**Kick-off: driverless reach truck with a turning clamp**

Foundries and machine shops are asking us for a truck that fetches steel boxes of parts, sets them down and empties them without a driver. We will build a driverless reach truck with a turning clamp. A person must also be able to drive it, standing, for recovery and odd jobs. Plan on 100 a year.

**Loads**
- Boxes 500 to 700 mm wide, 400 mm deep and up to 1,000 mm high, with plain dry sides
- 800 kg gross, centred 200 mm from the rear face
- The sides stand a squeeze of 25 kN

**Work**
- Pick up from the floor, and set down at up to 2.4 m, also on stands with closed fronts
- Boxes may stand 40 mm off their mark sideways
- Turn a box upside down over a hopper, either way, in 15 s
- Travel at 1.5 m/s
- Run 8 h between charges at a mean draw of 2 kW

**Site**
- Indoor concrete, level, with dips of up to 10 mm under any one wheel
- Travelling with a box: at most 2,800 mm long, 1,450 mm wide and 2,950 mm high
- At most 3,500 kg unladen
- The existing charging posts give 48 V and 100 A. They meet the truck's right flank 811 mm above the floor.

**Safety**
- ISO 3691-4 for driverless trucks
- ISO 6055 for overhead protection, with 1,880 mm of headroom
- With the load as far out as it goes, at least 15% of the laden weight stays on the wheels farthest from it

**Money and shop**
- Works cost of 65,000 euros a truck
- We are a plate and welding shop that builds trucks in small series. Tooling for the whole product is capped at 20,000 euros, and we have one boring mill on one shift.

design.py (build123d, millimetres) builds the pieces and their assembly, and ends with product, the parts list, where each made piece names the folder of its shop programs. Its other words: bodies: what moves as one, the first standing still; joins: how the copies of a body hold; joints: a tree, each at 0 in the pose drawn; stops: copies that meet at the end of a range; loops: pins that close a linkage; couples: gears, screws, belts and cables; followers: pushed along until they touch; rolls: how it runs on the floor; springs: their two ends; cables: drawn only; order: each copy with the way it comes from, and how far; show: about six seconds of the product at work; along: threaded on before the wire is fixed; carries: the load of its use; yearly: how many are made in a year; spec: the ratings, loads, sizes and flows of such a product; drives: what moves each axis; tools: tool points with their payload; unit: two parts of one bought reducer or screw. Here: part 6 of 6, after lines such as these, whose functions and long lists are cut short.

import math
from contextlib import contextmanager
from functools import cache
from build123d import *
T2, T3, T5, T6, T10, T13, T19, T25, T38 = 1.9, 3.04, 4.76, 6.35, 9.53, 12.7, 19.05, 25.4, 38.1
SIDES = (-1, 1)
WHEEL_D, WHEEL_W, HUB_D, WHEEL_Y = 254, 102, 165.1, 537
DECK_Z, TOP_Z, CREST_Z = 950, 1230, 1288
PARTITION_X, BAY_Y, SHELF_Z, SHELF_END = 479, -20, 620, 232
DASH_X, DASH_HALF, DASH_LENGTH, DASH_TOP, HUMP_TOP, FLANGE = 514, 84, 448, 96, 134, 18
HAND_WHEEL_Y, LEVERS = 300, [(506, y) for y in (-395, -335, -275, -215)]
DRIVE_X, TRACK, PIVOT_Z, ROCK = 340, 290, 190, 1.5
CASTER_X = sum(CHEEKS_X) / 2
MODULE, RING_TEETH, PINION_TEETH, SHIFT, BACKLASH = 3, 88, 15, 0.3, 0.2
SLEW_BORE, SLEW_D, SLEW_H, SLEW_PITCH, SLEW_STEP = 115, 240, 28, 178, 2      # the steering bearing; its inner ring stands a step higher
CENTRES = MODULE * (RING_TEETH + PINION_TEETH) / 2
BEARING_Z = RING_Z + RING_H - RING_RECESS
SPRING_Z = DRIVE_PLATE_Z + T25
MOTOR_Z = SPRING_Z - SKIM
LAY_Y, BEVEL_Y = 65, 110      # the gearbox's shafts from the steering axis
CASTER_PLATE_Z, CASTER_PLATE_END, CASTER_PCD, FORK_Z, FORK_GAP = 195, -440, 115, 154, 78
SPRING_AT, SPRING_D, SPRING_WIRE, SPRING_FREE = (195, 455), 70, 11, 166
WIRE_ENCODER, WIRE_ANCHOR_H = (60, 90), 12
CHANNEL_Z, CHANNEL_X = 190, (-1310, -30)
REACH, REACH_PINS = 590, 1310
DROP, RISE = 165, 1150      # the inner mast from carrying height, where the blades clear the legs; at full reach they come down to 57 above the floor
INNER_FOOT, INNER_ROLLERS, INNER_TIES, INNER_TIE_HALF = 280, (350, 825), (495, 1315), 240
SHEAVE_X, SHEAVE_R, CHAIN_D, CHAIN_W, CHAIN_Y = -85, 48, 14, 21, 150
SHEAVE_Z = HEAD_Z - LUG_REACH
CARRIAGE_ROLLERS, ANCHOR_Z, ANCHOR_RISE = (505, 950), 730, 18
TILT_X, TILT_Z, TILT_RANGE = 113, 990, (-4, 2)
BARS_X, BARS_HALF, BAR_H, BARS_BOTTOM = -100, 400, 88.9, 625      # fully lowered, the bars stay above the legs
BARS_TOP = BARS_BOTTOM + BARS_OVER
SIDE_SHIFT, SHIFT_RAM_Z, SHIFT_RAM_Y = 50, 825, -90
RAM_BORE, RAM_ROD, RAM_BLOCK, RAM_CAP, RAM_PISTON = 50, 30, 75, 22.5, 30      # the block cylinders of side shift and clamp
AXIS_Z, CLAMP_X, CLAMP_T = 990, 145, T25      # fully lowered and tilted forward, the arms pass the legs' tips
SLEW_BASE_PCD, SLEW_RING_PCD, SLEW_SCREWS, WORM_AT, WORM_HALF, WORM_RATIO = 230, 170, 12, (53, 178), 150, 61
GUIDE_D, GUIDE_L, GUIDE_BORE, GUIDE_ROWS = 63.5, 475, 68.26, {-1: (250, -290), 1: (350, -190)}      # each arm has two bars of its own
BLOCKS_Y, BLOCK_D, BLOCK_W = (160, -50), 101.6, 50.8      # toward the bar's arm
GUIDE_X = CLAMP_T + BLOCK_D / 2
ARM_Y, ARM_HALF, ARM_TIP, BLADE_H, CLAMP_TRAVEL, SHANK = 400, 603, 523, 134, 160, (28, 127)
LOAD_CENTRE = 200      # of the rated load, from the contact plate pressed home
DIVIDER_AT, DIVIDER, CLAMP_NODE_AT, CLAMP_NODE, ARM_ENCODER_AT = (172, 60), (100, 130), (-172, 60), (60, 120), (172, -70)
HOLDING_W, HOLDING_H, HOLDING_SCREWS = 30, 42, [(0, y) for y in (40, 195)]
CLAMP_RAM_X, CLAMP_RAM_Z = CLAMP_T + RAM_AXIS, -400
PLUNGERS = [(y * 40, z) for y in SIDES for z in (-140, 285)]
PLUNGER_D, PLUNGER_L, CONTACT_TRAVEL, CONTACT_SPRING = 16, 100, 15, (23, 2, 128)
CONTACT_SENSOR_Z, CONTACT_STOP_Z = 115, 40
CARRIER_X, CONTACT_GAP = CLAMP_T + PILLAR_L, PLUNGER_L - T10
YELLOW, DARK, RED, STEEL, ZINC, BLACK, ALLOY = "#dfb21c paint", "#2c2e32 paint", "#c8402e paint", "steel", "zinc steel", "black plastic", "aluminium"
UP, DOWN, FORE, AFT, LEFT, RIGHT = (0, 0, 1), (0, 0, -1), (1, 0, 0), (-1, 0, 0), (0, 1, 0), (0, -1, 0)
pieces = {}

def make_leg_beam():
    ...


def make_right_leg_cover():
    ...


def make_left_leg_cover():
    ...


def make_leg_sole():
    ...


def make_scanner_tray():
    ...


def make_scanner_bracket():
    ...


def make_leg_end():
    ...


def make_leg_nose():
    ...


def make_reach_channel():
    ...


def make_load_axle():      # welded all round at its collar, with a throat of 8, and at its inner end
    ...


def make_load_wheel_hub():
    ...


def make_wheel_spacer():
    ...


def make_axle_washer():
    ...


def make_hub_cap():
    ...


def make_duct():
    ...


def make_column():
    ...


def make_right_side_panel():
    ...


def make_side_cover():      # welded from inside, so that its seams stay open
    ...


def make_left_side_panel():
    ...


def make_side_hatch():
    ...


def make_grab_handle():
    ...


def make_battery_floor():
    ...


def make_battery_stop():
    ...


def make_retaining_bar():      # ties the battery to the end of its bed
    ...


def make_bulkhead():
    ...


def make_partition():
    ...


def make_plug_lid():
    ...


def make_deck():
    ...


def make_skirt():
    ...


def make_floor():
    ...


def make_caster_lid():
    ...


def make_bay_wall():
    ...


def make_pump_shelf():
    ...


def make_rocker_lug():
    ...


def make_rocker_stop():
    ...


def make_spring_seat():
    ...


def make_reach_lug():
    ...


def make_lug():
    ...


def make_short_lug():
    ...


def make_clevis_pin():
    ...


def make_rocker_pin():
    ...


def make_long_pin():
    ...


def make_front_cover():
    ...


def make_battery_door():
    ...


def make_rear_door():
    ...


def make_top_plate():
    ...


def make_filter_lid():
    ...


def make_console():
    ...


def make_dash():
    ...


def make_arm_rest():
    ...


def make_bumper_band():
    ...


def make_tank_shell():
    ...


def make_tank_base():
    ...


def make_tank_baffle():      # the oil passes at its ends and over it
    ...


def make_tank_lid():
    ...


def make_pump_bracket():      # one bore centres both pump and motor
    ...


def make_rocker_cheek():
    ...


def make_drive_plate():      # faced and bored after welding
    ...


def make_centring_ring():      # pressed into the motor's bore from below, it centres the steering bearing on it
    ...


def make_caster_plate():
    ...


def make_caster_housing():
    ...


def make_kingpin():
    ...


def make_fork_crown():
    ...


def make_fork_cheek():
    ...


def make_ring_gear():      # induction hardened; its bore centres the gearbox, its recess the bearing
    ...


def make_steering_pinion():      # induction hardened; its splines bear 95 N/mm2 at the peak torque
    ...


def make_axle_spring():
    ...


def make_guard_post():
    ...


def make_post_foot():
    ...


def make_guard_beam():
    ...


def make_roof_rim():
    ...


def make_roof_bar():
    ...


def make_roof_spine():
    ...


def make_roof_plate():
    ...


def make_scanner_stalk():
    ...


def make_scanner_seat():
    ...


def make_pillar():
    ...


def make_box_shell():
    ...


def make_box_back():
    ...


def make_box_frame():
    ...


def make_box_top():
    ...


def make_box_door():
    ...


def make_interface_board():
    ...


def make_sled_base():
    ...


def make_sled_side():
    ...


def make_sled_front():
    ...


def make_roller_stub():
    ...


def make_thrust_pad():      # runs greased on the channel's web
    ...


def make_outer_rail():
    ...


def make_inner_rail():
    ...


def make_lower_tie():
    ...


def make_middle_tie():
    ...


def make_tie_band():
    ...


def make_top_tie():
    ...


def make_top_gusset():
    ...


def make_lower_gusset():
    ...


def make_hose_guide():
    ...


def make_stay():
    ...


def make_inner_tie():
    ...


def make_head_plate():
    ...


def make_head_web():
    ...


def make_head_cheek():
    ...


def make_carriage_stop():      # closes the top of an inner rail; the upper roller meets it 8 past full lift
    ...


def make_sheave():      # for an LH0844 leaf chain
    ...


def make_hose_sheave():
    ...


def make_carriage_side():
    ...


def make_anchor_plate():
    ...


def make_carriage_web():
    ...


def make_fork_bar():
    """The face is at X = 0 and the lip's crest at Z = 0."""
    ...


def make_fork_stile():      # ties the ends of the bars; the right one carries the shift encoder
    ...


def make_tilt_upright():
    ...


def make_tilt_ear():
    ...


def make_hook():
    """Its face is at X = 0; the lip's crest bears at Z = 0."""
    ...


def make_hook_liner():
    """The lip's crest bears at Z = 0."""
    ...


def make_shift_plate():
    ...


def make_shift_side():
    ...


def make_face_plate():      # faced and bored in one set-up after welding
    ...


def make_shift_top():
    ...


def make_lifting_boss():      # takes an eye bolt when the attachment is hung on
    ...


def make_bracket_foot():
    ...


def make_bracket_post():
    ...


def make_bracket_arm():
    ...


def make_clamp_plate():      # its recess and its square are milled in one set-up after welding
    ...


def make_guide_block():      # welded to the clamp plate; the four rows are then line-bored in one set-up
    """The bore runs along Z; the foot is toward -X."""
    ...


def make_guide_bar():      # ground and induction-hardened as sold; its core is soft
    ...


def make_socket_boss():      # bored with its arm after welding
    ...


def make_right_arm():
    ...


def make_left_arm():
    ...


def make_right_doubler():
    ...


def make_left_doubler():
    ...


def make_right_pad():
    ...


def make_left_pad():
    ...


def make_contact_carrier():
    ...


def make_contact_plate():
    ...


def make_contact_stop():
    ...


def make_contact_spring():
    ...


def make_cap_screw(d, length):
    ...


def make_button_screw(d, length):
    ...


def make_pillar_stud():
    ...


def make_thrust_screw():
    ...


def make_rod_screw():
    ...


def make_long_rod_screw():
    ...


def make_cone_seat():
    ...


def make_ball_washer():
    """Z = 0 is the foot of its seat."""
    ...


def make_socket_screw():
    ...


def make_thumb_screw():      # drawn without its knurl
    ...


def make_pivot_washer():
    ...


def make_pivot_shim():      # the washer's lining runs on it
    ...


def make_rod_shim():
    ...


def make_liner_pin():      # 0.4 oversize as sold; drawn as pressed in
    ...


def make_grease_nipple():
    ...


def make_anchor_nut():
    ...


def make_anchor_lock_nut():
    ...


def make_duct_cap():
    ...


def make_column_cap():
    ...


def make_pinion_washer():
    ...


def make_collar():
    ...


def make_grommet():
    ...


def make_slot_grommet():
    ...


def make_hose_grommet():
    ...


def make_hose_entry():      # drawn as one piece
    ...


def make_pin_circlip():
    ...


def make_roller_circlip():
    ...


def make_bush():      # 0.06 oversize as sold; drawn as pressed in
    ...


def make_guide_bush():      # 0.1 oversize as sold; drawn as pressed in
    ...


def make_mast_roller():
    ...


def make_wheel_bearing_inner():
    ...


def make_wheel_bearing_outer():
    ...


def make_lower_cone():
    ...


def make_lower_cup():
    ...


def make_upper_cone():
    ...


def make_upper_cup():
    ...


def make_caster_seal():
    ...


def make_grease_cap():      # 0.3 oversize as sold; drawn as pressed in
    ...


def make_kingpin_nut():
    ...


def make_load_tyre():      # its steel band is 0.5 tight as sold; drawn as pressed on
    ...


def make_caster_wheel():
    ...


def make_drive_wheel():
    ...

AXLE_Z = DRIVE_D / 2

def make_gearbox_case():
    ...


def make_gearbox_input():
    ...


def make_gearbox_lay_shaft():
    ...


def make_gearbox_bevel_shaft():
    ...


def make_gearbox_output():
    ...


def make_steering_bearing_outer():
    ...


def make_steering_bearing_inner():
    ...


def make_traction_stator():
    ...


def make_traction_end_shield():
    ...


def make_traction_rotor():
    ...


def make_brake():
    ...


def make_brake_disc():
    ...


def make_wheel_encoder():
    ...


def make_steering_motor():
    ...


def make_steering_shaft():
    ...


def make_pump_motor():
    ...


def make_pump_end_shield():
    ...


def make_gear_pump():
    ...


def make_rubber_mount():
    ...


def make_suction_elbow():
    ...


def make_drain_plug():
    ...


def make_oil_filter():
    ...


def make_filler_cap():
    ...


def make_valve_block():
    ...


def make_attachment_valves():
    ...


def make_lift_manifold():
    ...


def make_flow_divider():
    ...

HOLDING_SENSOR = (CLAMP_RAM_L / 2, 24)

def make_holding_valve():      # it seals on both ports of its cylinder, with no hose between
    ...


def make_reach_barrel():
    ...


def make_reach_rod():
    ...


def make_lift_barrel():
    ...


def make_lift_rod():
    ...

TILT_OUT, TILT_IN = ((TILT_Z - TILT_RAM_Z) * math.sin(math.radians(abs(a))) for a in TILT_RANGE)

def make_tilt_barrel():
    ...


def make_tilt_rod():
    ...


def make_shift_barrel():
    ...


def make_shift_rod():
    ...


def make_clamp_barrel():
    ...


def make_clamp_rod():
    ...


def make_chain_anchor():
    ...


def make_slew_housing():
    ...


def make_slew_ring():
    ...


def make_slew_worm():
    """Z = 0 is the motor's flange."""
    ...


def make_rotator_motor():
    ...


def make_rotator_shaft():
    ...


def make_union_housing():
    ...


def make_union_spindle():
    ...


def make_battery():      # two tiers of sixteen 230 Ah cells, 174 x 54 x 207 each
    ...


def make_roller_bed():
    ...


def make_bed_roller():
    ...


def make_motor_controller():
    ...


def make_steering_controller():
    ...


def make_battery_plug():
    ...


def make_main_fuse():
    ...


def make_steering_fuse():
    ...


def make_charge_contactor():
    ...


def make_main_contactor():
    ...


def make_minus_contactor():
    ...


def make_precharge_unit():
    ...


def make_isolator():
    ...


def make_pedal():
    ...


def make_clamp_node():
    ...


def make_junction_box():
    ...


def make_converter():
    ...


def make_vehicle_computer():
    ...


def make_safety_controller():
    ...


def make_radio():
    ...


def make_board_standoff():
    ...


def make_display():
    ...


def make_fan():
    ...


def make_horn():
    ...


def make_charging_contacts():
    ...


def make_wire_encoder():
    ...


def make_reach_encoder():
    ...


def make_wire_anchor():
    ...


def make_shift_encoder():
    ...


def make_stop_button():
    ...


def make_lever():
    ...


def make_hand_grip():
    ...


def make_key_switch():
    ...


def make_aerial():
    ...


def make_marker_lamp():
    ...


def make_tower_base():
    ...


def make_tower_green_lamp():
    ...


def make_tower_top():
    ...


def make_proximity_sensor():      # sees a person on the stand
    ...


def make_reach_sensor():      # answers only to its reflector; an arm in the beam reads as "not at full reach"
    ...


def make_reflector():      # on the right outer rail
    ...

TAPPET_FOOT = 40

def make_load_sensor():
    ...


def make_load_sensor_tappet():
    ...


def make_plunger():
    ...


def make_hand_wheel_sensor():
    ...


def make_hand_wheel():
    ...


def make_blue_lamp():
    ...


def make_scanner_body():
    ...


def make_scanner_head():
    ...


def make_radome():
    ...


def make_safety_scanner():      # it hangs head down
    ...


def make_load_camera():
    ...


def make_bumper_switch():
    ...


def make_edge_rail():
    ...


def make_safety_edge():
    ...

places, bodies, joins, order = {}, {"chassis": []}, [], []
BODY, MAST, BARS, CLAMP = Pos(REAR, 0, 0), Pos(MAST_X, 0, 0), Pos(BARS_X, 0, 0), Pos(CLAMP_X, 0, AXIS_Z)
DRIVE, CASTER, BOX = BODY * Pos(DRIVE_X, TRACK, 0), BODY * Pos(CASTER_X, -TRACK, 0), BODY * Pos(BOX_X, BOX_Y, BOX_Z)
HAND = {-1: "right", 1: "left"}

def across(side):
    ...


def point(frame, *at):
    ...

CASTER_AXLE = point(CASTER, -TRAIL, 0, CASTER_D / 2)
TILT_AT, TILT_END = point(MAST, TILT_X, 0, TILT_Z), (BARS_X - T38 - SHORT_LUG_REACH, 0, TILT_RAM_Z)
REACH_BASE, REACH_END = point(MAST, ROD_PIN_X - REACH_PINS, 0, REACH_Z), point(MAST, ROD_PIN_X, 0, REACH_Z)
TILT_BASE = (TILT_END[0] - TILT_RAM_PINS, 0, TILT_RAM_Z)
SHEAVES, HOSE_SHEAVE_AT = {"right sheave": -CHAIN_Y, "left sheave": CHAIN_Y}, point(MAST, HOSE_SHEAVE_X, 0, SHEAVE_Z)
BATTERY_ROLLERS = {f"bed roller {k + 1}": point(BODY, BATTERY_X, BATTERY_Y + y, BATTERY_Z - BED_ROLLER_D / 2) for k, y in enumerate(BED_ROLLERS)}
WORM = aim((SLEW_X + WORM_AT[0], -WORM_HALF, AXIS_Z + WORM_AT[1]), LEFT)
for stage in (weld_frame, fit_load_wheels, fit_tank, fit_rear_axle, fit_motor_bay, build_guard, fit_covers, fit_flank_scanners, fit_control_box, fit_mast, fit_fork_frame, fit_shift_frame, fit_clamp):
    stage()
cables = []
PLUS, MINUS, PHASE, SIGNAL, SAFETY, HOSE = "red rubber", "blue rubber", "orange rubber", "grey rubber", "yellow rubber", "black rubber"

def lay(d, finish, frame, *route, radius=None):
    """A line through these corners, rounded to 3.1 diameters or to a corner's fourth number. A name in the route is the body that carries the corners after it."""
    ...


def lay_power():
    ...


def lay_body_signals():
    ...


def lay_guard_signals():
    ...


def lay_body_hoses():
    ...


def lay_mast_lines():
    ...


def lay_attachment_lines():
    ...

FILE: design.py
def lay_clamp_lines():
    lane, low, divider, node = CLAMP_T + BLOCK_D + 8, CLAMP_T + 27, DIVIDER_AT[0] - 44, CLAMP_NODE_AT[0] + CLAMP_NODE[0] / 2      # the lane passes in front of the guide blocks
    valve, over_bars = CLAMP_T + RAM_BLOCK + HOLDING_H, GUIDE_X + GUIDE_D / 2 + 8
    lay(10, HOSE, CLAMP, "clamp", (low, 20, 0), (low, 55, 0), (low, 95, 30), (low, divider, 30))
    lay(10, HOSE, CLAMP, "clamp", (low, 0, 20), (low, 0, 70), (low, divider, 70))
    for y, z in ((150, 78), (175, 94)):
        lay(10, HOSE, CLAMP, "clamp", (CLAMP_T + 70, y, 30), (lane, y, 30), (lane, y, CLAMP_RAM_Z + HOLDING_W / 2))
        lay(10, HOSE, CLAMP, "clamp", (CLAMP_T + 70, y, z), (lane, y, z), (lane, -y, z), (lane, -y, CLAMP_RAM_Z + HOLDING_W / 2))
    lay(6, HOSE, CLAMP, "clamp", (low, -20, 0), (low, -70, 0), (low, -110, 60), (low, node, 60))
    lay(5, HOSE, CLAMP, "clamp", (low + 10, node, 95), (low + 10, -40, 95), (low + 50, 0, CONTACT_SENSOR_Z), (CARRIER_X + T10 - 22, 0, CONTACT_SENSOR_Z))
    y, z = ARM_ENCODER_AT
    lay(5, HOSE, CLAMP, "clamp", (low + 4, -y, CLAMP_NODE_AT[1] - 45), (low + 4, -y, z + 30))
    lay(5, HOSE, CLAMP, "clamp", (low + 10, node, 25), (low + 10, -115, 25), (low + 20, -85, -50), (low + 20, y - WIRE_ENCODER[0] / 2, -50))
    for s in SIDES:
        sensor, high = s * (2 + HOLDING_SENSOR[0]), 40 + s * 10
        lay(5, HOSE, CLAMP, "clamp", (valve + 12, sensor, CLAMP_RAM_Z + 10), (valve + 12, sensor, -360), (over_bars, s * 94, -320), (over_bars, s * 94, high), (over_bars, -y, high), (CLAMP_T + 45, -y, high))
        lay(1.5, STEEL, CLAMP, "clamp", (GUIDE_X, s * (y + WIRE_ENCODER[0] / 2), z), f"{HAND[s]} arm", (GUIDE_X, s * ARM_Y, z))


for stage in (lay_power, lay_body_signals, lay_guard_signals, lay_body_hoses, lay_mast_lines, lay_attachment_lines, lay_clamp_lines):
    stage()


if __name__ == "__main__":
    assembly = Compound(children=[
        places["Battery floor"][0] * make_battery_floor(),  # Battery floor-1
        places["Partition"][0] * make_partition(),  # Partition-1
        *[place * make_reach_lug() for place in places["Reach lug"]],  # Reach lug
        *[place * make_leg_beam() for place in places["Leg beam"]],  # Leg beam
        places["Battery stop"][0] * make_battery_stop(),  # Battery stop-1
        places["Deck"][0] * make_deck(),  # Deck-1
        places["Bulkhead"][0] * make_bulkhead(),  # Bulkhead-1
        *[place * make_reach_channel() for place in places["Reach channel"]],  # Reach channel
        *[place * make_load_axle() for place in places["Load axle"]],  # Load axle
        places["Right side panel"][0] * make_right_side_panel(),  # Right side panel-1
        places["Left side panel"][0] * make_left_side_panel(),  # Left side panel-1
        places["Side cover"][0] * make_side_cover(),  # Side cover-1
        places["Skirt"][0] * make_skirt(),  # Skirt-1
        places["Floor"][0] * make_floor(),  # Floor-1
        *[place * make_rocker_lug() for place in places["Rocker lug"]],  # Rocker lug
        *[place * make_rocker_stop() for place in places["Rocker stop"]],  # Rocker stop
        places["Bay wall"][0] * make_bay_wall(),  # Bay wall-1
        places["Pump shelf"][0] * make_pump_shelf(),  # Pump shelf-1
        *[place * make_spring_seat() for place in places["Spring seat"]],  # Spring seat
        places["Right leg cover"][0] * make_right_leg_cover(),  # Right leg cover-1
        *[place * make_leg_sole() for place in places["Leg sole"]],  # Leg sole
        *[place * make_leg_end() for place in places["Leg end"]],  # Leg end
        *[place * make_leg_nose() for place in places["Leg nose"]],  # Leg nose
        places["Left leg cover"][0] * make_left_leg_cover(),  # Left leg cover-1
        places["Grab handle"][0] * make_grab_handle(),  # Grab handle-1
        places["Duct"][0] * make_duct(),  # Duct-1
        places["Column"][0] * make_column(),  # Column-1
        places["Duct cap"][0] * make_duct_cap(),  # Duct cap-1
        places["Column cap"][0] * make_column_cap(),  # Column cap-1
        *[place * make_grommet() for place in places["Grommet"]],  # Grommet
        *[place * make_slot_grommet() for place in places["Slot grommet"]],  # Slot grommet
        *[place * make_load_wheel_hub() for place in places["Load wheel hub"]],  # Load wheel hub
        *[place * make_load_tyre() for place in places["Load tyre"]],  # Load tyre
        *[place * make_wheel_bearing_inner() for place in places["Wheel bearing inner"]],  # Wheel bearing inner
        *[place * make_wheel_bearing_outer() for place in places["Wheel bearing outer"]],  # Wheel bearing outer
        *[place * make_wheel_spacer() for place in places["Wheel spacer"]],  # Wheel spacer
        *[place * make_axle_washer() for place in places["Axle washer"]],  # Axle washer
        *[place * make_hub_cap() for place in places["Hub cap"]],  # Hub cap
        places["Tank base"][0] * make_tank_base(),  # Tank base-1
        places["Tank baffle"][0] * make_tank_baffle(),  # Tank baffle-1
        places["Tank shell"][0] * make_tank_shell(),  # Tank shell-1
        places["Tank lid"][0] * make_tank_lid(),  # Tank lid-1
        places["Oil filter"][0] * make_oil_filter(),  # Oil filter-1
        places["Filler cap"][0] * make_filler_cap(),  # Filler cap-1
        places["Suction elbow"][0] * make_suction_elbow(),  # Suction elbow-1
        places["Drain plug"][0] * make_drain_plug(),  # Drain plug-1
        places["Drive plate"][0] * make_drive_plate(),  # Drive plate-1
        *[place * make_rocker_cheek() for place in places["Rocker cheek"]],  # Rocker cheek
        places["Caster plate"][0] * make_caster_plate(),  # Caster plate-1
        *[place * make_bush() for place in places["Bush"]],  # Bush
        places["Centring ring"][0] * make_centring_ring(),  # Centring ring-1
        places["Caster housing"][0] * make_caster_housing(),  # Caster housing-1
        *[place * make_grease_nipple() for place in places["Grease nipple"]],  # Grease nipple
        places["Fork crown"][0] * make_fork_crown(),  # Fork crown-1
        places["Kingpin"][0] * make_kingpin(),  # Kingpin-1
        *[place * make_fork_cheek() for place in places["Fork cheek"]],  # Fork cheek
        places["Caster seal"][0] * make_caster_seal(),  # Caster seal-1
        places["Lower cone"][0] * make_lower_cone(),  # Lower cone-1
        places["Lower cup"][0] * make_lower_cup(),  # Lower cup-1
        places["Caster wheel"][0] * make_caster_wheel(),  # Caster wheel-1
        *[place * make_long_pin() for place in places["Long pin"]],  # Long pin
        *[place * make_pin_circlip() for place in places["Pin circlip"]],  # Pin circlip
        places["Upper cone"][0] * make_upper_cone(),  # Upper cone-1
        places["Upper cup"][0] * make_upper_cup(),  # Upper cup-1
        places["Kingpin nut"][0] * make_kingpin_nut(),  # Kingpin nut-1
        places["Grease cap"][0] * make_grease_cap(),  # Grease cap-1
        places["Gearbox case"][0] * make_gearbox_case(),  # Gearbox case-1
        places["Gearbox input"][0] * make_gearbox_input(),  # Gearbox input-1
        places["Gearbox lay shaft"][0] * make_gearbox_lay_shaft(),  # Gearbox lay shaft-1
        places["Gearbox bevel shaft"][0] * make_gearbox_bevel_shaft(),  # Gearbox bevel shaft-1
        places["Gearbox output"][0] * make_gearbox_output(),  # Gearbox output-1
        places["Ring gear"][0] * make_ring_gear(),  # Ring gear-1
        places["Steering bearing outer"][0] * make_steering_bearing_outer(),  # Steering bearing outer-1
        places["Steering bearing inner"][0] * make_steering_bearing_inner(),  # Steering bearing inner-1
        places["Drive wheel"][0] * make_drive_wheel(),  # Drive wheel-1
        places["Traction stator"][0] * make_traction_stator(),  # Traction stator-1
        places["Traction end shield"][0] * make_traction_end_shield(),  # Traction end shield-1
        places["Traction rotor"][0] * make_traction_rotor(),  # Traction rotor-1
        places["Brake"][0] * make_brake(),  # Brake-1
        places["Brake disc"][0] * make_brake_disc(),  # Brake disc-1
        places["Wheel encoder"][0] * make_wheel_encoder(),  # Wheel encoder-1
        places["Steering motor"][0] * make_steering_motor(),  # Steering motor-1
        places["Steering shaft"][0] * make_steering_shaft(),  # Steering shaft-1
        places["Steering pinion"][0] * make_steering_pinion(),  # Steering pinion-1
        places["Pinion washer"][0] * make_pinion_washer(),  # Pinion washer-1
        places["Axle spring"][0] * make_axle_spring(),  # Axle spring-1
        *[place * make_pivot_washer() for place in places["Pivot washer"]],  # Pivot washer
        *[place * make_pivot_shim() for place in places["Pivot shim"]],  # Pivot shim
        *[place * make_rocker_pin() for place in places["Rocker pin"]],  # Rocker pin
        places["Caster lid"][0] * make_caster_lid(),  # Caster lid-1
        *[place * make_motor_controller() for place in places["Motor controller"]],  # Motor controller
        places["Steering controller"][0] * make_steering_controller(),  # Steering controller-1
        *[place * make_fan() for place in places["Fan"]],  # Fan
        places["Proximity sensor"][0] * make_proximity_sensor(),  # Proximity sensor-1
        places["Isolator"][0] * make_isolator(),  # Isolator-1
        places["Pedal"][0] * make_pedal(),  # Pedal-1
        places["Horn"][0] * make_horn(),  # Horn-1
        *[place * make_rubber_mount() for place in places["Rubber mount"]],  # Rubber mount
        places["Pump bracket"][0] * make_pump_bracket(),  # Pump bracket-1
        places["Gear pump"][0] * make_gear_pump(),  # Gear pump-1
        places["Pump motor"][0] * make_pump_motor(),  # Pump motor-1
        places["Pump end shield"][0] * make_pump_end_shield(),  # Pump end shield-1
        places["Battery plug"][0] * make_battery_plug(),  # Battery plug-1
        places["Main fuse"][0] * make_main_fuse(),  # Main fuse-1
        places["Main contactor"][0] * make_main_contactor(),  # Main contactor-1
        places["Converter"][0] * make_converter(),  # Converter-1
        places["Junction box"][0] * make_junction_box(),  # Junction box-1
        places["Valve block"][0] * make_valve_block(),  # Valve block-1
        places["Steering fuse"][0] * make_steering_fuse(),  # Steering fuse-1
        places["Charge contactor"][0] * make_charge_contactor(),  # Charge contactor-1
        places["Minus contactor"][0] * make_minus_contactor(),  # Minus contactor-1
        places["Precharge unit"][0] * make_precharge_unit(),  # Precharge unit-1
        places["Reach encoder"][0] * make_reach_encoder(),  # Reach encoder-1
        places["Roller bed"][0] * make_roller_bed(),  # Roller bed-1
        *[place * make_bed_roller() for place in places["Bed roller"]],  # Bed roller
        places["Battery"][0] * make_battery(),  # Battery-1
        places["Retaining bar"][0] * make_retaining_bar(),  # Retaining bar-1
        places["Charging contacts"][0] * make_charging_contacts(),  # Charging contacts-1
        places["Guard beam"][0] * make_guard_beam(),  # Guard beam-1
        *[place * make_guard_post() for place in places["Guard post"]],  # Guard post
        *[place * make_post_foot() for place in places["Post foot"]],  # Post foot
        places["Roof rim"][0] * make_roof_rim(),  # Roof rim-1
        places["Roof spine"][0] * make_roof_spine(),  # Roof spine-1
        *[place * make_roof_bar() for place in places["Roof bar"]],  # Roof bar
        places["Roof plate"][0] * make_roof_plate(),  # Roof plate-1
        places["Scanner stalk"][0] * make_scanner_stalk(),  # Scanner stalk-1
        places["Scanner seat"][0] * make_scanner_seat(),  # Scanner seat-1
        places["Top plate"][0] * make_top_plate(),  # Top plate-1
        places["Dash"][0] * make_dash(),  # Dash-1
        *[place * make_collar() for place in places["Collar"]],  # Collar
        places["Arm rest"][0] * make_arm_rest(),  # Arm rest-1
        places["Filter lid"][0] * make_filter_lid(),  # Filter lid-1
        places["Hand grip"][0] * make_hand_grip(),  # Hand grip-1
        *[place * make_lever() for place in places["Lever"]],  # Lever
        *[place * make_stop_button() for place in places["Stop button"]],  # Stop button
        places["Hand wheel sensor"][0] * make_hand_wheel_sensor(),  # Hand wheel sensor-1
        places["Hand wheel"][0] * make_hand_wheel(),  # Hand wheel-1
        places["Hose entry"][0] * make_hose_entry(),  # Hose entry-1
        places["Console"][0] * make_console(),  # Console-1
        places["Plug lid"][0] * make_plug_lid(),  # Plug lid-1
        *[place * make_thumb_screw() for place in places["Thumb screw"]],  # Thumb screw
        places["Front cover"][0] * make_front_cover(),  # Front cover-1
        places["Side hatch"][0] * make_side_hatch(),  # Side hatch-1
        places["Key switch"][0] * make_key_switch(),  # Key switch-1
        places["Battery door"][0] * make_battery_door(),  # Battery door-1
        places["Rear door"][0] * make_rear_door(),  # Rear door-1
        *[place * make_safety_scanner() for place in places["Safety scanner"]],  # Safety scanner
        *[place * make_bumper_switch() for place in places["Bumper switch"]],  # Bumper switch
        *[place * make_edge_rail() for place in places["Edge rail"]],  # Edge rail
        *[place * make_safety_edge() for place in places["Safety edge"]],  # Safety edge
        places["Bumper band"][0] * make_bumper_band(),  # Bumper band-1
        places["Reach sensor"][0] * make_reach_sensor(),  # Reach sensor-1
        *[place * make_scanner_tray() for place in places["Scanner tray"]],  # Scanner tray
        *[place * make_scanner_bracket() for place in places["Scanner bracket"]],  # Scanner bracket
        places["Box shell"][0] * make_box_shell(),  # Box shell-1
        places["Box back"][0] * make_box_back(),  # Box back-1
        places["Box frame"][0] * make_box_frame(),  # Box frame-1
        places["Box top"][0] * make_box_top(),  # Box top-1
        *[place * make_pillar() for place in places["Pillar"]],  # Pillar
        places["Vehicle computer"][0] * make_vehicle_computer(),  # Vehicle computer-1
        places["Safety controller"][0] * make_safety_controller(),  # Safety controller-1
        places["Radio"][0] * make_radio(),  # Radio-1
        *[place * make_board_standoff() for place in places["Board standoff"]],  # Board standoff
        places["Interface board"][0] * make_interface_board(),  # Interface board-1
        places["Box door"][0] * make_box_door(),  # Box door-1
        places["Display"][0] * make_display(),  # Display-1
        places["Scanner body"][0] * make_scanner_body(),  # Scanner body-1
        places["Scanner head"][0] * make_scanner_head(),  # Scanner head-1
        places["Radome"][0] * make_radome(),  # Radome-1
        places["Tower base"][0] * make_tower_base(),  # Tower base-1
        places["Tower green lamp"][0] * make_tower_green_lamp(),  # Tower green lamp-1
        places["Tower top"][0] * make_tower_top(),  # Tower top-1
        places["Aerial"][0] * make_aerial(),  # Aerial-1
        places["Marker lamp"][0] * make_marker_lamp(),  # Marker lamp-1
        places["Blue lamp"][0] * make_blue_lamp(),  # Blue lamp-1
        places["Reach barrel"][0] * make_reach_barrel(),  # Reach barrel-1
        places["Reach rod"][0] * make_reach_rod(),  # Reach rod-1
        *[place * make_clevis_pin() for place in places["Clevis pin"]],  # Clevis pin
        places["Sled base"][0] * make_sled_base(),  # Sled base-1
        *[place * make_lug() for place in places["Lug"]],  # Lug
        places["Sled front"][0] * make_sled_front(),  # Sled front-1
        *[place * make_outer_rail() for place in places["Outer rail"]],  # Outer rail
        *[place * make_sled_side() for place in places["Sled side"]],  # Sled side
        *[place * make_roller_stub() for place in places["Roller stub"]],  # Roller stub
        places["Middle tie"][0] * make_middle_tie(),  # Middle tie-1
        places["Tie band"][0] * make_tie_band(),  # Tie band-1
        places["Lower tie"][0] * make_lower_tie(),  # Lower tie-1
        *[place * make_stay() for place in places["Stay"]],  # Stay
        places["Top tie"][0] * make_top_tie(),  # Top tie-1
        *[place * make_top_gusset() for place in places["Top gusset"]],  # Top gusset
        *[place * make_lower_gusset() for place in places["Lower gusset"]],  # Lower gusset
        places["Hose guide"][0] * make_hose_guide(),  # Hose guide-1

        places["Reflector"][0] * make_reflector(),  # Reflector-1
        places["Hose grommet"][0] * make_hose_grommet(),  # Hose grommet-1
        places["Wire anchor"][0] * make_wire_anchor(),  # Wire anchor-1
        *[place * make_mast_roller() for place in places["Mast roller"]],  # Mast roller
        *[place * make_roller_circlip() for place in places["Roller circlip"]],  # Roller circlip
        *[place * make_thrust_screw() for place in places["Thrust screw"]],  # Thrust screw
        *[place * make_thrust_pad() for place in places["Thrust pad"]],  # Thrust pad
        *[place * make_chain_anchor() for place in places["Chain anchor"]],  # Chain anchor
        *[place * make_anchor_lock_nut() for place in places["Anchor lock nut"]],  # Anchor lock nut
        *[place * make_anchor_nut() for place in places["Anchor nut"]],  # Anchor nut
        *[place * make_wire_encoder() for place in places["Wire encoder"]],  # Wire encoder
        places["Lift manifold"][0] * make_lift_manifold(),  # Lift manifold-1
        *[place * make_lift_barrel() for place in places["Lift barrel"]],  # Lift barrel
        *[place * make_lift_rod() for place in places["Lift rod"]],  # Lift rod
        places["Head plate"][0] * make_head_plate(),  # Head plate-1
        places["Head web"][0] * make_head_web(),  # Head web-1
        *[place * make_head_cheek() for place in places["Head cheek"]],  # Head cheek
        *[place * make_inner_rail() for place in places["Inner rail"]],  # Inner rail
        *[place * make_inner_tie() for place in places["Inner tie"]],  # Inner tie
        *[place * make_carriage_stop() for place in places["Carriage stop"]],  # Carriage stop
        places["Hose sheave"][0] * make_hose_sheave(),  # Hose sheave-1
        *[place * make_sheave() for place in places["Sheave"]],  # Sheave
        places["Anchor plate"][0] * make_anchor_plate(),  # Anchor plate-1
        *[place * make_carriage_side() for place in places["Carriage side"]],  # Carriage side
        places["Carriage web"][0] * make_carriage_web(),  # Carriage web-1
        places["Tilt barrel"][0] * make_tilt_barrel(),  # Tilt barrel-1
        places["Tilt rod"][0] * make_tilt_rod(),  # Tilt rod-1
        *[place * make_fork_bar() for place in places["Fork bar"]],  # Fork bar
        *[place * make_tilt_upright() for place in places["Tilt upright"]],  # Tilt upright
        *[place * make_fork_stile() for place in places["Fork stile"]],  # Fork stile
        *[place * make_tilt_ear() for place in places["Tilt ear"]],  # Tilt ear
        *[place * make_short_lug() for place in places["Short lug"]],  # Short lug
        places["Shift encoder"][0] * make_shift_encoder(),  # Shift encoder-1
        places["Shift plate"][0] * make_shift_plate(),  # Shift plate-1
        *[place * make_shift_side() for place in places["Shift side"]],  # Shift side
        places["Face plate"][0] * make_face_plate(),  # Face plate-1
        places["Shift top"][0] * make_shift_top(),  # Shift top-1
        places["Lifting boss"][0] * make_lifting_boss(),  # Lifting boss-1
        *[place * make_hook() for place in places["Hook"]],  # Hook
        *[place * make_hook_liner() for place in places["Hook liner"]],  # Hook liner
        *[place * make_liner_pin() for place in places["Liner pin"]],  # Liner pin
        places["Shift barrel"][0] * make_shift_barrel(),  # Shift barrel-1
        places["Shift rod"][0] * make_shift_rod(),  # Shift rod-1
        places["Slew housing"][0] * make_slew_housing(),  # Slew housing-1
        places["Slew ring"][0] * make_slew_ring(),  # Slew ring-1
        places["Slew worm"][0] * make_slew_worm(),  # Slew worm-1
        places["Rotator motor"][0] * make_rotator_motor(),  # Rotator motor-1
        places["Rotator shaft"][0] * make_rotator_shaft(),  # Rotator shaft-1
        places["Union housing"][0] * make_union_housing(),  # Union housing-1
        places["Union spindle"][0] * make_union_spindle(),  # Union spindle-1
        places["Attachment valves"][0] * make_attachment_valves(),  # Attachment valves-1
        places["Rod shim"][0] * make_rod_shim(),  # Rod shim-1
        places["Rod screw"][0] * make_rod_screw(),  # Rod screw-1
        places["Bracket foot"][0] * make_bracket_foot(),  # Bracket foot-1
        places["Bracket post"][0] * make_bracket_post(),  # Bracket post-1
        places["Bracket arm"][0] * make_bracket_arm(),  # Bracket arm-1
        places["Load camera"][0] * make_load_camera(),  # Load camera-1
        places["Clamp plate"][0] * make_clamp_plate(),  # Clamp plate-1
        *[place * make_guide_block() for place in places["Guide block"]],  # Guide block
        *[place * make_guide_bush() for place in places["Guide bush"]],  # Guide bush
        *[place * make_clamp_barrel() for place in places["Clamp barrel"]],  # Clamp barrel
        *[place * make_clamp_rod() for place in places["Clamp rod"]],  # Clamp rod
        *[place * make_holding_valve() for place in places["Holding valve"]],  # Holding valve
        places["Flow divider"][0] * make_flow_divider(),  # Flow divider-1
        places["Clamp node"][0] * make_clamp_node(),  # Clamp node-1
        places["Right arm"][0] * make_right_arm(),  # Right arm-1
        places["Right doubler"][0] * make_right_doubler(),  # Right doubler-1
        *[place * make_socket_boss() for place in places["Socket boss"]],  # Socket boss
        *[place * make_guide_bar() for place in places["Guide bar"]],  # Guide bar
        *[place * make_socket_screw() for place in places["Socket screw"]],  # Socket screw
        places["Right pad"][0] * make_right_pad(),  # Right pad-1
        *[place * make_cone_seat() for place in places["Cone seat"]],  # Cone seat
        *[place * make_ball_washer() for place in places["Ball washer"]],  # Ball washer
        *[place * make_long_rod_screw() for place in places["Long rod screw"]],  # Long rod screw
        places["Left arm"][0] * make_left_arm(),  # Left arm-1
        places["Left doubler"][0] * make_left_doubler(),  # Left doubler-1
        places["Left pad"][0] * make_left_pad(),  # Left pad-1
        *[place * make_pillar_stud() for place in places["Pillar stud"]],  # Pillar stud
        places["Contact carrier"][0] * make_contact_carrier(),  # Contact carrier-1
        places["Load sensor"][0] * make_load_sensor(),  # Load sensor-1
        places["Load sensor tappet"][0] * make_load_sensor_tappet(),  # Load sensor tappet-1
        places["Contact stop"][0] * make_contact_stop(),  # Contact stop-1
        *[place * make_plunger() for place in places["Plunger"]],  # Plunger
        *[place * make_contact_spring() for place in places["Contact spring"]],  # Contact spring
        places["Contact plate"][0] * make_contact_plate(),  # Contact plate-1
        *[place * make_button_screw(4, 8) for place in places["Button screw M4x8"]],  # Button screw M4x8
        *[place * make_button_screw(5, 8) for place in places["Button screw M5x8"]],  # Button screw M5x8
        *[place * make_button_screw(5, 10) for place in places["Button screw M5x10"]],  # Button screw M5x10
        *[place * make_button_screw(5, 16) for place in places["Button screw M5x16"]],  # Button screw M5x16
        *[place * make_button_screw(5, 20) for place in places["Button screw M5x20"]],  # Button screw M5x20
        *[place * make_button_screw(5, 25) for place in places["Button screw M5x25"]],  # Button screw M5x25
        *[place * make_button_screw(6, 8) for place in places["Button screw M6x8"]],  # Button screw M6x8
        *[place * make_button_screw(6, 12) for place in places["Button screw M6x12"]],  # Button screw M6x12
        *[place * make_button_screw(6, 16) for place in places["Button screw M6x16"]],  # Button screw M6x16
        *[place * make_button_screw(6, 20) for place in places["Button screw M6x20"]],  # Button screw M6x20
        *[place * make_button_screw(10, 25) for place in places["Button screw M10x25"]],  # Button screw M10x25
        *[place * make_button_screw(10, 40) for place in places["Button screw M10x40"]],  # Button screw M10x40
        *[place * make_cap_screw(3, 6) for place in places["Screw M3x6"]],  # Screw M3x6
        *[place * make_cap_screw(4, 8) for place in places["Screw M4x8"]],  # Screw M4x8
        *[place * make_cap_screw(4, 12) for place in places["Screw M4x12"]],  # Screw M4x12
        *[place * make_cap_screw(4, 35) for place in places["Screw M4x35"]],  # Screw M4x35
        *[place * make_cap_screw(5, 12) for place in places["Screw M5x12"]],  # Screw M5x12
        *[place * make_cap_screw(5, 16) for place in places["Screw M5x16"]],  # Screw M5x16
        *[place * make_cap_screw(6, 10) for place in places["Screw M6x10"]],  # Screw M6x10
        *[place * make_cap_screw(6, 16) for place in places["Screw M6x16"]],  # Screw M6x16
        *[place * make_cap_screw(6, 20) for place in places["Screw M6x20"]],  # Screw M6x20
        *[place * make_cap_screw(6, 25) for place in places["Screw M6x25"]],  # Screw M6x25
        *[place * make_cap_screw(6, 50) for place in places["Screw M6x50"]],  # Screw M6x50
        *[place * make_cap_screw(8, 16) for place in places["Screw M8x16"]],  # Screw M8x16
        *[place * make_cap_screw(8, 20) for place in places["Screw M8x20"]],  # Screw M8x20
        *[place * make_cap_screw(8, 25) for place in places["Screw M8x25"]],  # Screw M8x25
        *[place * make_cap_screw(8, 30) for place in places["Screw M8x30"]],  # Screw M8x30
        *[place * make_cap_screw(8, 45) for place in places["Screw M8x45"]],  # Screw M8x45
        *[place * make_cap_screw(8, 60) for place in places["Screw M8x60"]],  # Screw M8x60
        *[place * make_cap_screw(8, 80) for place in places["Screw M8x80"]],  # Screw M8x80
        *[place * make_cap_screw(10, 20) for place in places["Screw M10x20"]],  # Screw M10x20
        *[place * make_cap_screw(10, 25) for place in places["Screw M10x25"]],  # Screw M10x25
        *[place * make_cap_screw(12, 30) for place in places["Screw M12x30"]],  # Screw M12x30
        *[place * make_cap_screw(12, 35) for place in places["Screw M12x35"]],  # Screw M12x35
        *[place * make_cap_screw(12, 40) for place in places["Screw M12x40"]],  # Screw M12x40
        *[place * make_cap_screw(12, 45) for place in places["Screw M12x45"]],  # Screw M12x45
        *[place * make_cap_screw(12, 90) for place in places["Screw M12x90"]],  # Screw M12x90
        *[place * make_cap_screw(16, 45) for place in places["Screw M16x45"]],  # Screw M16x45
    ])


def hinge(name, base, moves, at, axis, **more):
    return {"name": name, "type": "hinge", "on": base, "moves": moves, "at": at, "axis": axis, **more}


def slide(name, base, moves, at, axis, span, **more):
    return {"name": name, "type": "slide", "on": base, "moves": moves, "at": at, "axis": axis, "range": span, **more}


def both_ends(joint, span, *between):
    return [{"joint": joint, "at": end, "between": between} for end in span]


OIL = 16      # N/mm2 at the cylinders
area = lambda d: math.pi * d * d / 4
PULL = round(OIL * (area(RAM_BORE) - area(RAM_ROD)))
CLAMP_PULL = round(PULL * 135 / 160)      # the clamp's relief valve opens at 135 bar
ARMS, LOAD_X = ["Right arm-1", "Left arm-1"], CARRIER_X + PLUNGER_L + T13 - CONTACT_TRAVEL + LOAD_CENTRE

product = {
    "name": "Driverless reach truck with turning clamp",
    "yearly": 100,

    "pieces": pieces,
    "bodies": bodies,
    "joins": joins,
    "joints": [
        *[hinge(f"{HAND[s]} load wheel", "chassis", f"{HAND[s]} load wheel", (0, s * WHEEL_Y, WHEEL_D / 2), LEFT) for s in SIDES],
        hinge("rock", "chassis", "rocker", point(BODY, CASTER_X, 0, PIVOT_Z), FORE, range=(-ROCK, ROCK)),      # it leaves 0 only on an uneven floor
        hinge("caster swivel", "rocker", "caster", point(CASTER, 0, 0, CASTER_PLATE_Z), UP),
        hinge("caster wheel", "caster", "caster wheel", CASTER_AXLE, LEFT),
        hinge("steer", "rocker", "steering", point(DRIVE, 0, 0, BEARING_Z + SLEW_H / 2), UP, range=(-78, 102)),
        hinge("pinion", "rocker", "pinion", point(DRIVE, 0, -CENTRES, MOTOR_Z), UP),
        hinge("traction", "steering", "drive wheel", point(DRIVE, 0, 0, AXLE_Z), LEFT),
        hinge("bevel shaft", "steering", "bevel shaft", point(DRIVE, 0, BEVEL_Y, 300), UP),
        hinge("lay shaft", "steering", "lay shaft", point(DRIVE, 0, LAY_Y, 360), UP),
        hinge("rotor", "rocker", "rotor", point(DRIVE, 0, 0, MOTOR_Z + 130), UP),
        hinge("hand wheel", "chassis", "hand wheel", point(BODY, DASH_X + 6, HAND_WHEEL_Y, TOP_Z + 155), UP),
        *[hinge(name, "chassis", name, at, FORE) for name, at in BATTERY_ROLLERS.items()],
        slide("reach", "chassis", "reach", point(MAST, 0, 0, CHANNEL_Z), FORE, (-REACH, 0)),
        hinge("reach barrel", "chassis", "reach barrel", REACH_BASE, LEFT),
        slide("reach rod", "reach barrel", "reach rod", REACH_END, FORE, (-REACH, 0)),
        slide("lift", "reach", "inner mast", point(MAST, 0, 0, INNER_ROLLERS[1]), UP, (-DROP, RISE)),
        slide("chain lift", "inner mast", "carriage", point(MAST, 0, 0, ANCHOR_Z), UP, (-DROP, RISE)),
        *[hinge(name, "inner mast", name, point(MAST, SHEAVE_X, y, SHEAVE_Z), LEFT) for name, y in SHEAVES.items()],
        hinge("hose sheave", "inner mast", "hose sheave", HOSE_SHEAVE_AT, LEFT),
        hinge("tilt", "carriage", "fork frame", TILT_AT, LEFT, range=TILT_RANGE),
        hinge("tilt barrel", "carriage", "tilt barrel", TILT_BASE, LEFT),
        slide("tilt rod", "tilt barrel", "tilt rod", TILT_END, FORE, (-TILT_IN, TILT_OUT)),
        slide("side shift", "fork frame", "shift", (BARS_X, 0, BARS_TOP), LEFT, (-SIDE_SHIFT, SIDE_SHIFT)),
        hinge("rotate", "shift", "clamp", point(CLAMP, -70, 0, 0), FORE, range=(-180, 180)),      # the controller's limit; the union would turn on
        hinge("worm", "shift", "worm", point(WORM, 0, 0, WORM_HALF), LEFT),
        *[slide(f"{HAND[s]} arm", "clamp", f"{HAND[s]} arm", point(CLAMP, GUIDE_X, s * ARM_Y, 0), across(-s), (0, CLAMP_TRAVEL)) for s in SIDES],
        slide("contact", "clamp", "contact plate", point(CLAMP, CARRIER_X, 0, CONTACT_STOP_Z), FORE, (-CONTACT_TRAVEL, 0)),
        slide("tappet", "clamp", "tappet", point(CLAMP, CARRIER_X + T10 + TAPPET_FOOT, 0, CONTACT_SENSOR_Z), FORE, (-CONTACT_TRAVEL, 0)),
    ],
    "followers": [{"joint": "tappet", "between": ["Load sensor tappet-1", "Contact plate-1"], "toward": 1}],
    "stops": [
        {"joint": "rock", "at": -ROCK, "between": ["Caster plate-1", "Rocker stop-1"]}, {"joint": "rock", "at": ROCK, "between": ["Drive plate-1", "Rocker stop-2"]},
        *both_ends("reach", (-REACH, 0), "Reach rod-1", "Reach barrel-1"), *both_ends("lift", (-DROP, RISE), "Lift rod-1", "Lift barrel-1"),
        *both_ends("side shift", (-SIDE_SHIFT, SIDE_SHIFT), "Shift barrel-1", "Shift rod-1"),
        *both_ends("right arm", (0, CLAMP_TRAVEL), "Clamp rod-1", "Clamp barrel-1"), *both_ends("left arm", (0, CLAMP_TRAVEL), "Clamp rod-2", "Clamp barrel-2"),
        {"joint": "contact", "at": 0, "between": ["Plunger-1", "Contact carrier-1"]}, {"joint": "contact", "at": -CONTACT_TRAVEL, "between": ["Contact plate-1", "Contact stop-1"]},
    ],
    "loops": [{"between": ["tilt rod", "fork frame"], "at": TILT_END, "axis": LEFT}, {"between": ["reach rod", "reach"], "at": REACH_END, "axis": LEFT}],
    "couples": [
        {"follows": "pinion", "drive": "steer", "ratio": -RING_TEETH / PINION_TEETH, "between": ["Steering pinion-1", "Ring gear-1"]},
        {"follows": "bevel shaft", "drive": "traction", "ratio": 3, "between": ["Gearbox bevel shaft-1", "Gearbox output-1"], "unit": True},
        {"follows": "lay shaft", "drive": "bevel shaft", "ratio": -2, "between": ["Gearbox lay shaft-1", "Gearbox bevel shaft-1"], "unit": True},
        {"follows": "rotor", "drive": "lay shaft", "ratio": -10 / 3, "between": ["Gearbox input-1", "Gearbox lay shaft-1"], "unit": True},
        {"follows": "worm", "drive": "rotate", "ratio": WORM_RATIO, "between": ["Slew worm-1", "Slew ring-1"], "unit": True},
        {"follows": "chain lift", "drive": "lift", "ratio": 1, "cable": True},      # two leaf chains
    ],
    "drives": [
        {"joint": "traction", "by": ["Traction stator-1", "Traction rotor-1"], "rated": 600, "peak": 1400, "speed": 590, "brake": True, "with": "steer"},      # 33 N m x 20 x 0.92
        {"joint": "steer", "by": ["Steering motor-1", "Steering shaft-1"], "rated": 900, "peak": 1400, "speed": 30, "brake": True},      # 4.2 N m x 46 x 5.87 x 0.8
        {"joint": "reach", "by": ["Reach barrel-1", "Reach rod-1"], "rated": 15000, "peak": round(OIL * (area(50) - area(30))), "speed": 120, "brake": True},
        {"joint": "lift", "by": ["Lift barrel-1", "Lift rod-1"], "rated": 45000, "peak": round(2 * OIL * area(45)), "speed": 125, "brake": True},      # both cylinders
        {"joint": "tilt", "by": ["Tilt barrel-1", "Tilt rod-1"], "rated": 11000, "peak": 12300, "speed": 2, "brake": True},      # 38 kN at 320 mm
        {"joint": "side shift", "by": ["Shift barrel-1", "Shift rod-1"], "rated": 18000, "peak": PULL, "speed": 50, "brake": True},
        {"joint": "rotate", "by": ["Rotator motor-1", "Rotator shaft-1"], "rated": 5800, "peak": 6500, "speed": 18, "brake": True},      # 270 N m at 160 bar x 61 x 0.4
        # 14 kN reach each pad. One valve moves both arms, the flow divider keeps them in step and each has its own holding valve; they are listed as two axes
        *[{"joint": f"{HAND[s]} arm", "by": [f"Clamp barrel-{k + 1}", f"Clamp rod-{k + 1}"], "rated": 16900, "peak": CLAMP_PULL, "speed": 40, "brake": True} for k, s in enumerate(SIDES)],
    ],
    "tools": [{"on": arm, "at": point(CLAMP, LOAD_X, s * ARM_Y, BLADE_H - ARM_HALF), "payload_kg": 400} for arm, s in zip(ARMS, SIDES)],
    "rolls": {"along": FORE, "wheels": [["traction", "Drive wheel-1"], ["right load wheel", "Load tyre-1"], ["left load wheel", "Load tyre-2"], ["caster wheel", "Caster wheel-1"]], "driven_by": "traction"},
    "springs": [{"copy": "Axle spring-1", "from": ["rocker", point(BODY, *SPRING_AT, SPRING_Z)], "to": ["chassis", point(BODY, *SPRING_AT, SHELF_Z)]},
                *[{"copy": f"Contact spring-{k + 1}", "from": ["clamp", point(CLAMP, CARRIER_X + T10, *p)], "to": ["contact plate", point(CLAMP, CARRIER_X + PLUNGER_L, *p)]} for k, p in enumerate(PLUNGERS)]],
    "cables": cables,
    "order": order,
    "show": [
        {"move": {"traction": 120, "lift": -DROP}, "seconds": 1},
        {"move": {"right arm": 120, "left arm": 120, "side shift": 30}, "seconds": 0.8},
        {"move": {"lift": 750, "tilt": -3}, "seconds": 1.4},
        {"move": {"rotate": 90, "side shift": 0}, "seconds": 1},
        {"move": {"rotate": 0, "lift": 100}, "seconds": 1.2},
        {"move": {"reach": -REACH, "traction": 0}, "seconds": 1.2},
        {"move": {"steer": 60, "hand wheel": 180}, "seconds": 0.8},
    ],
    "carries": [{"on": ARMS, "newtons": 7850}],
    "spec": {"grams": 3100000, "volts": 48,
             "work": [{"drive": "side shift", "by": "fluid", "out": "side shift", "travel": 2 * SIDE_SHIFT, "newtons": 7000, "rated": 18000}]},      # 46 kN on greased bronze
}
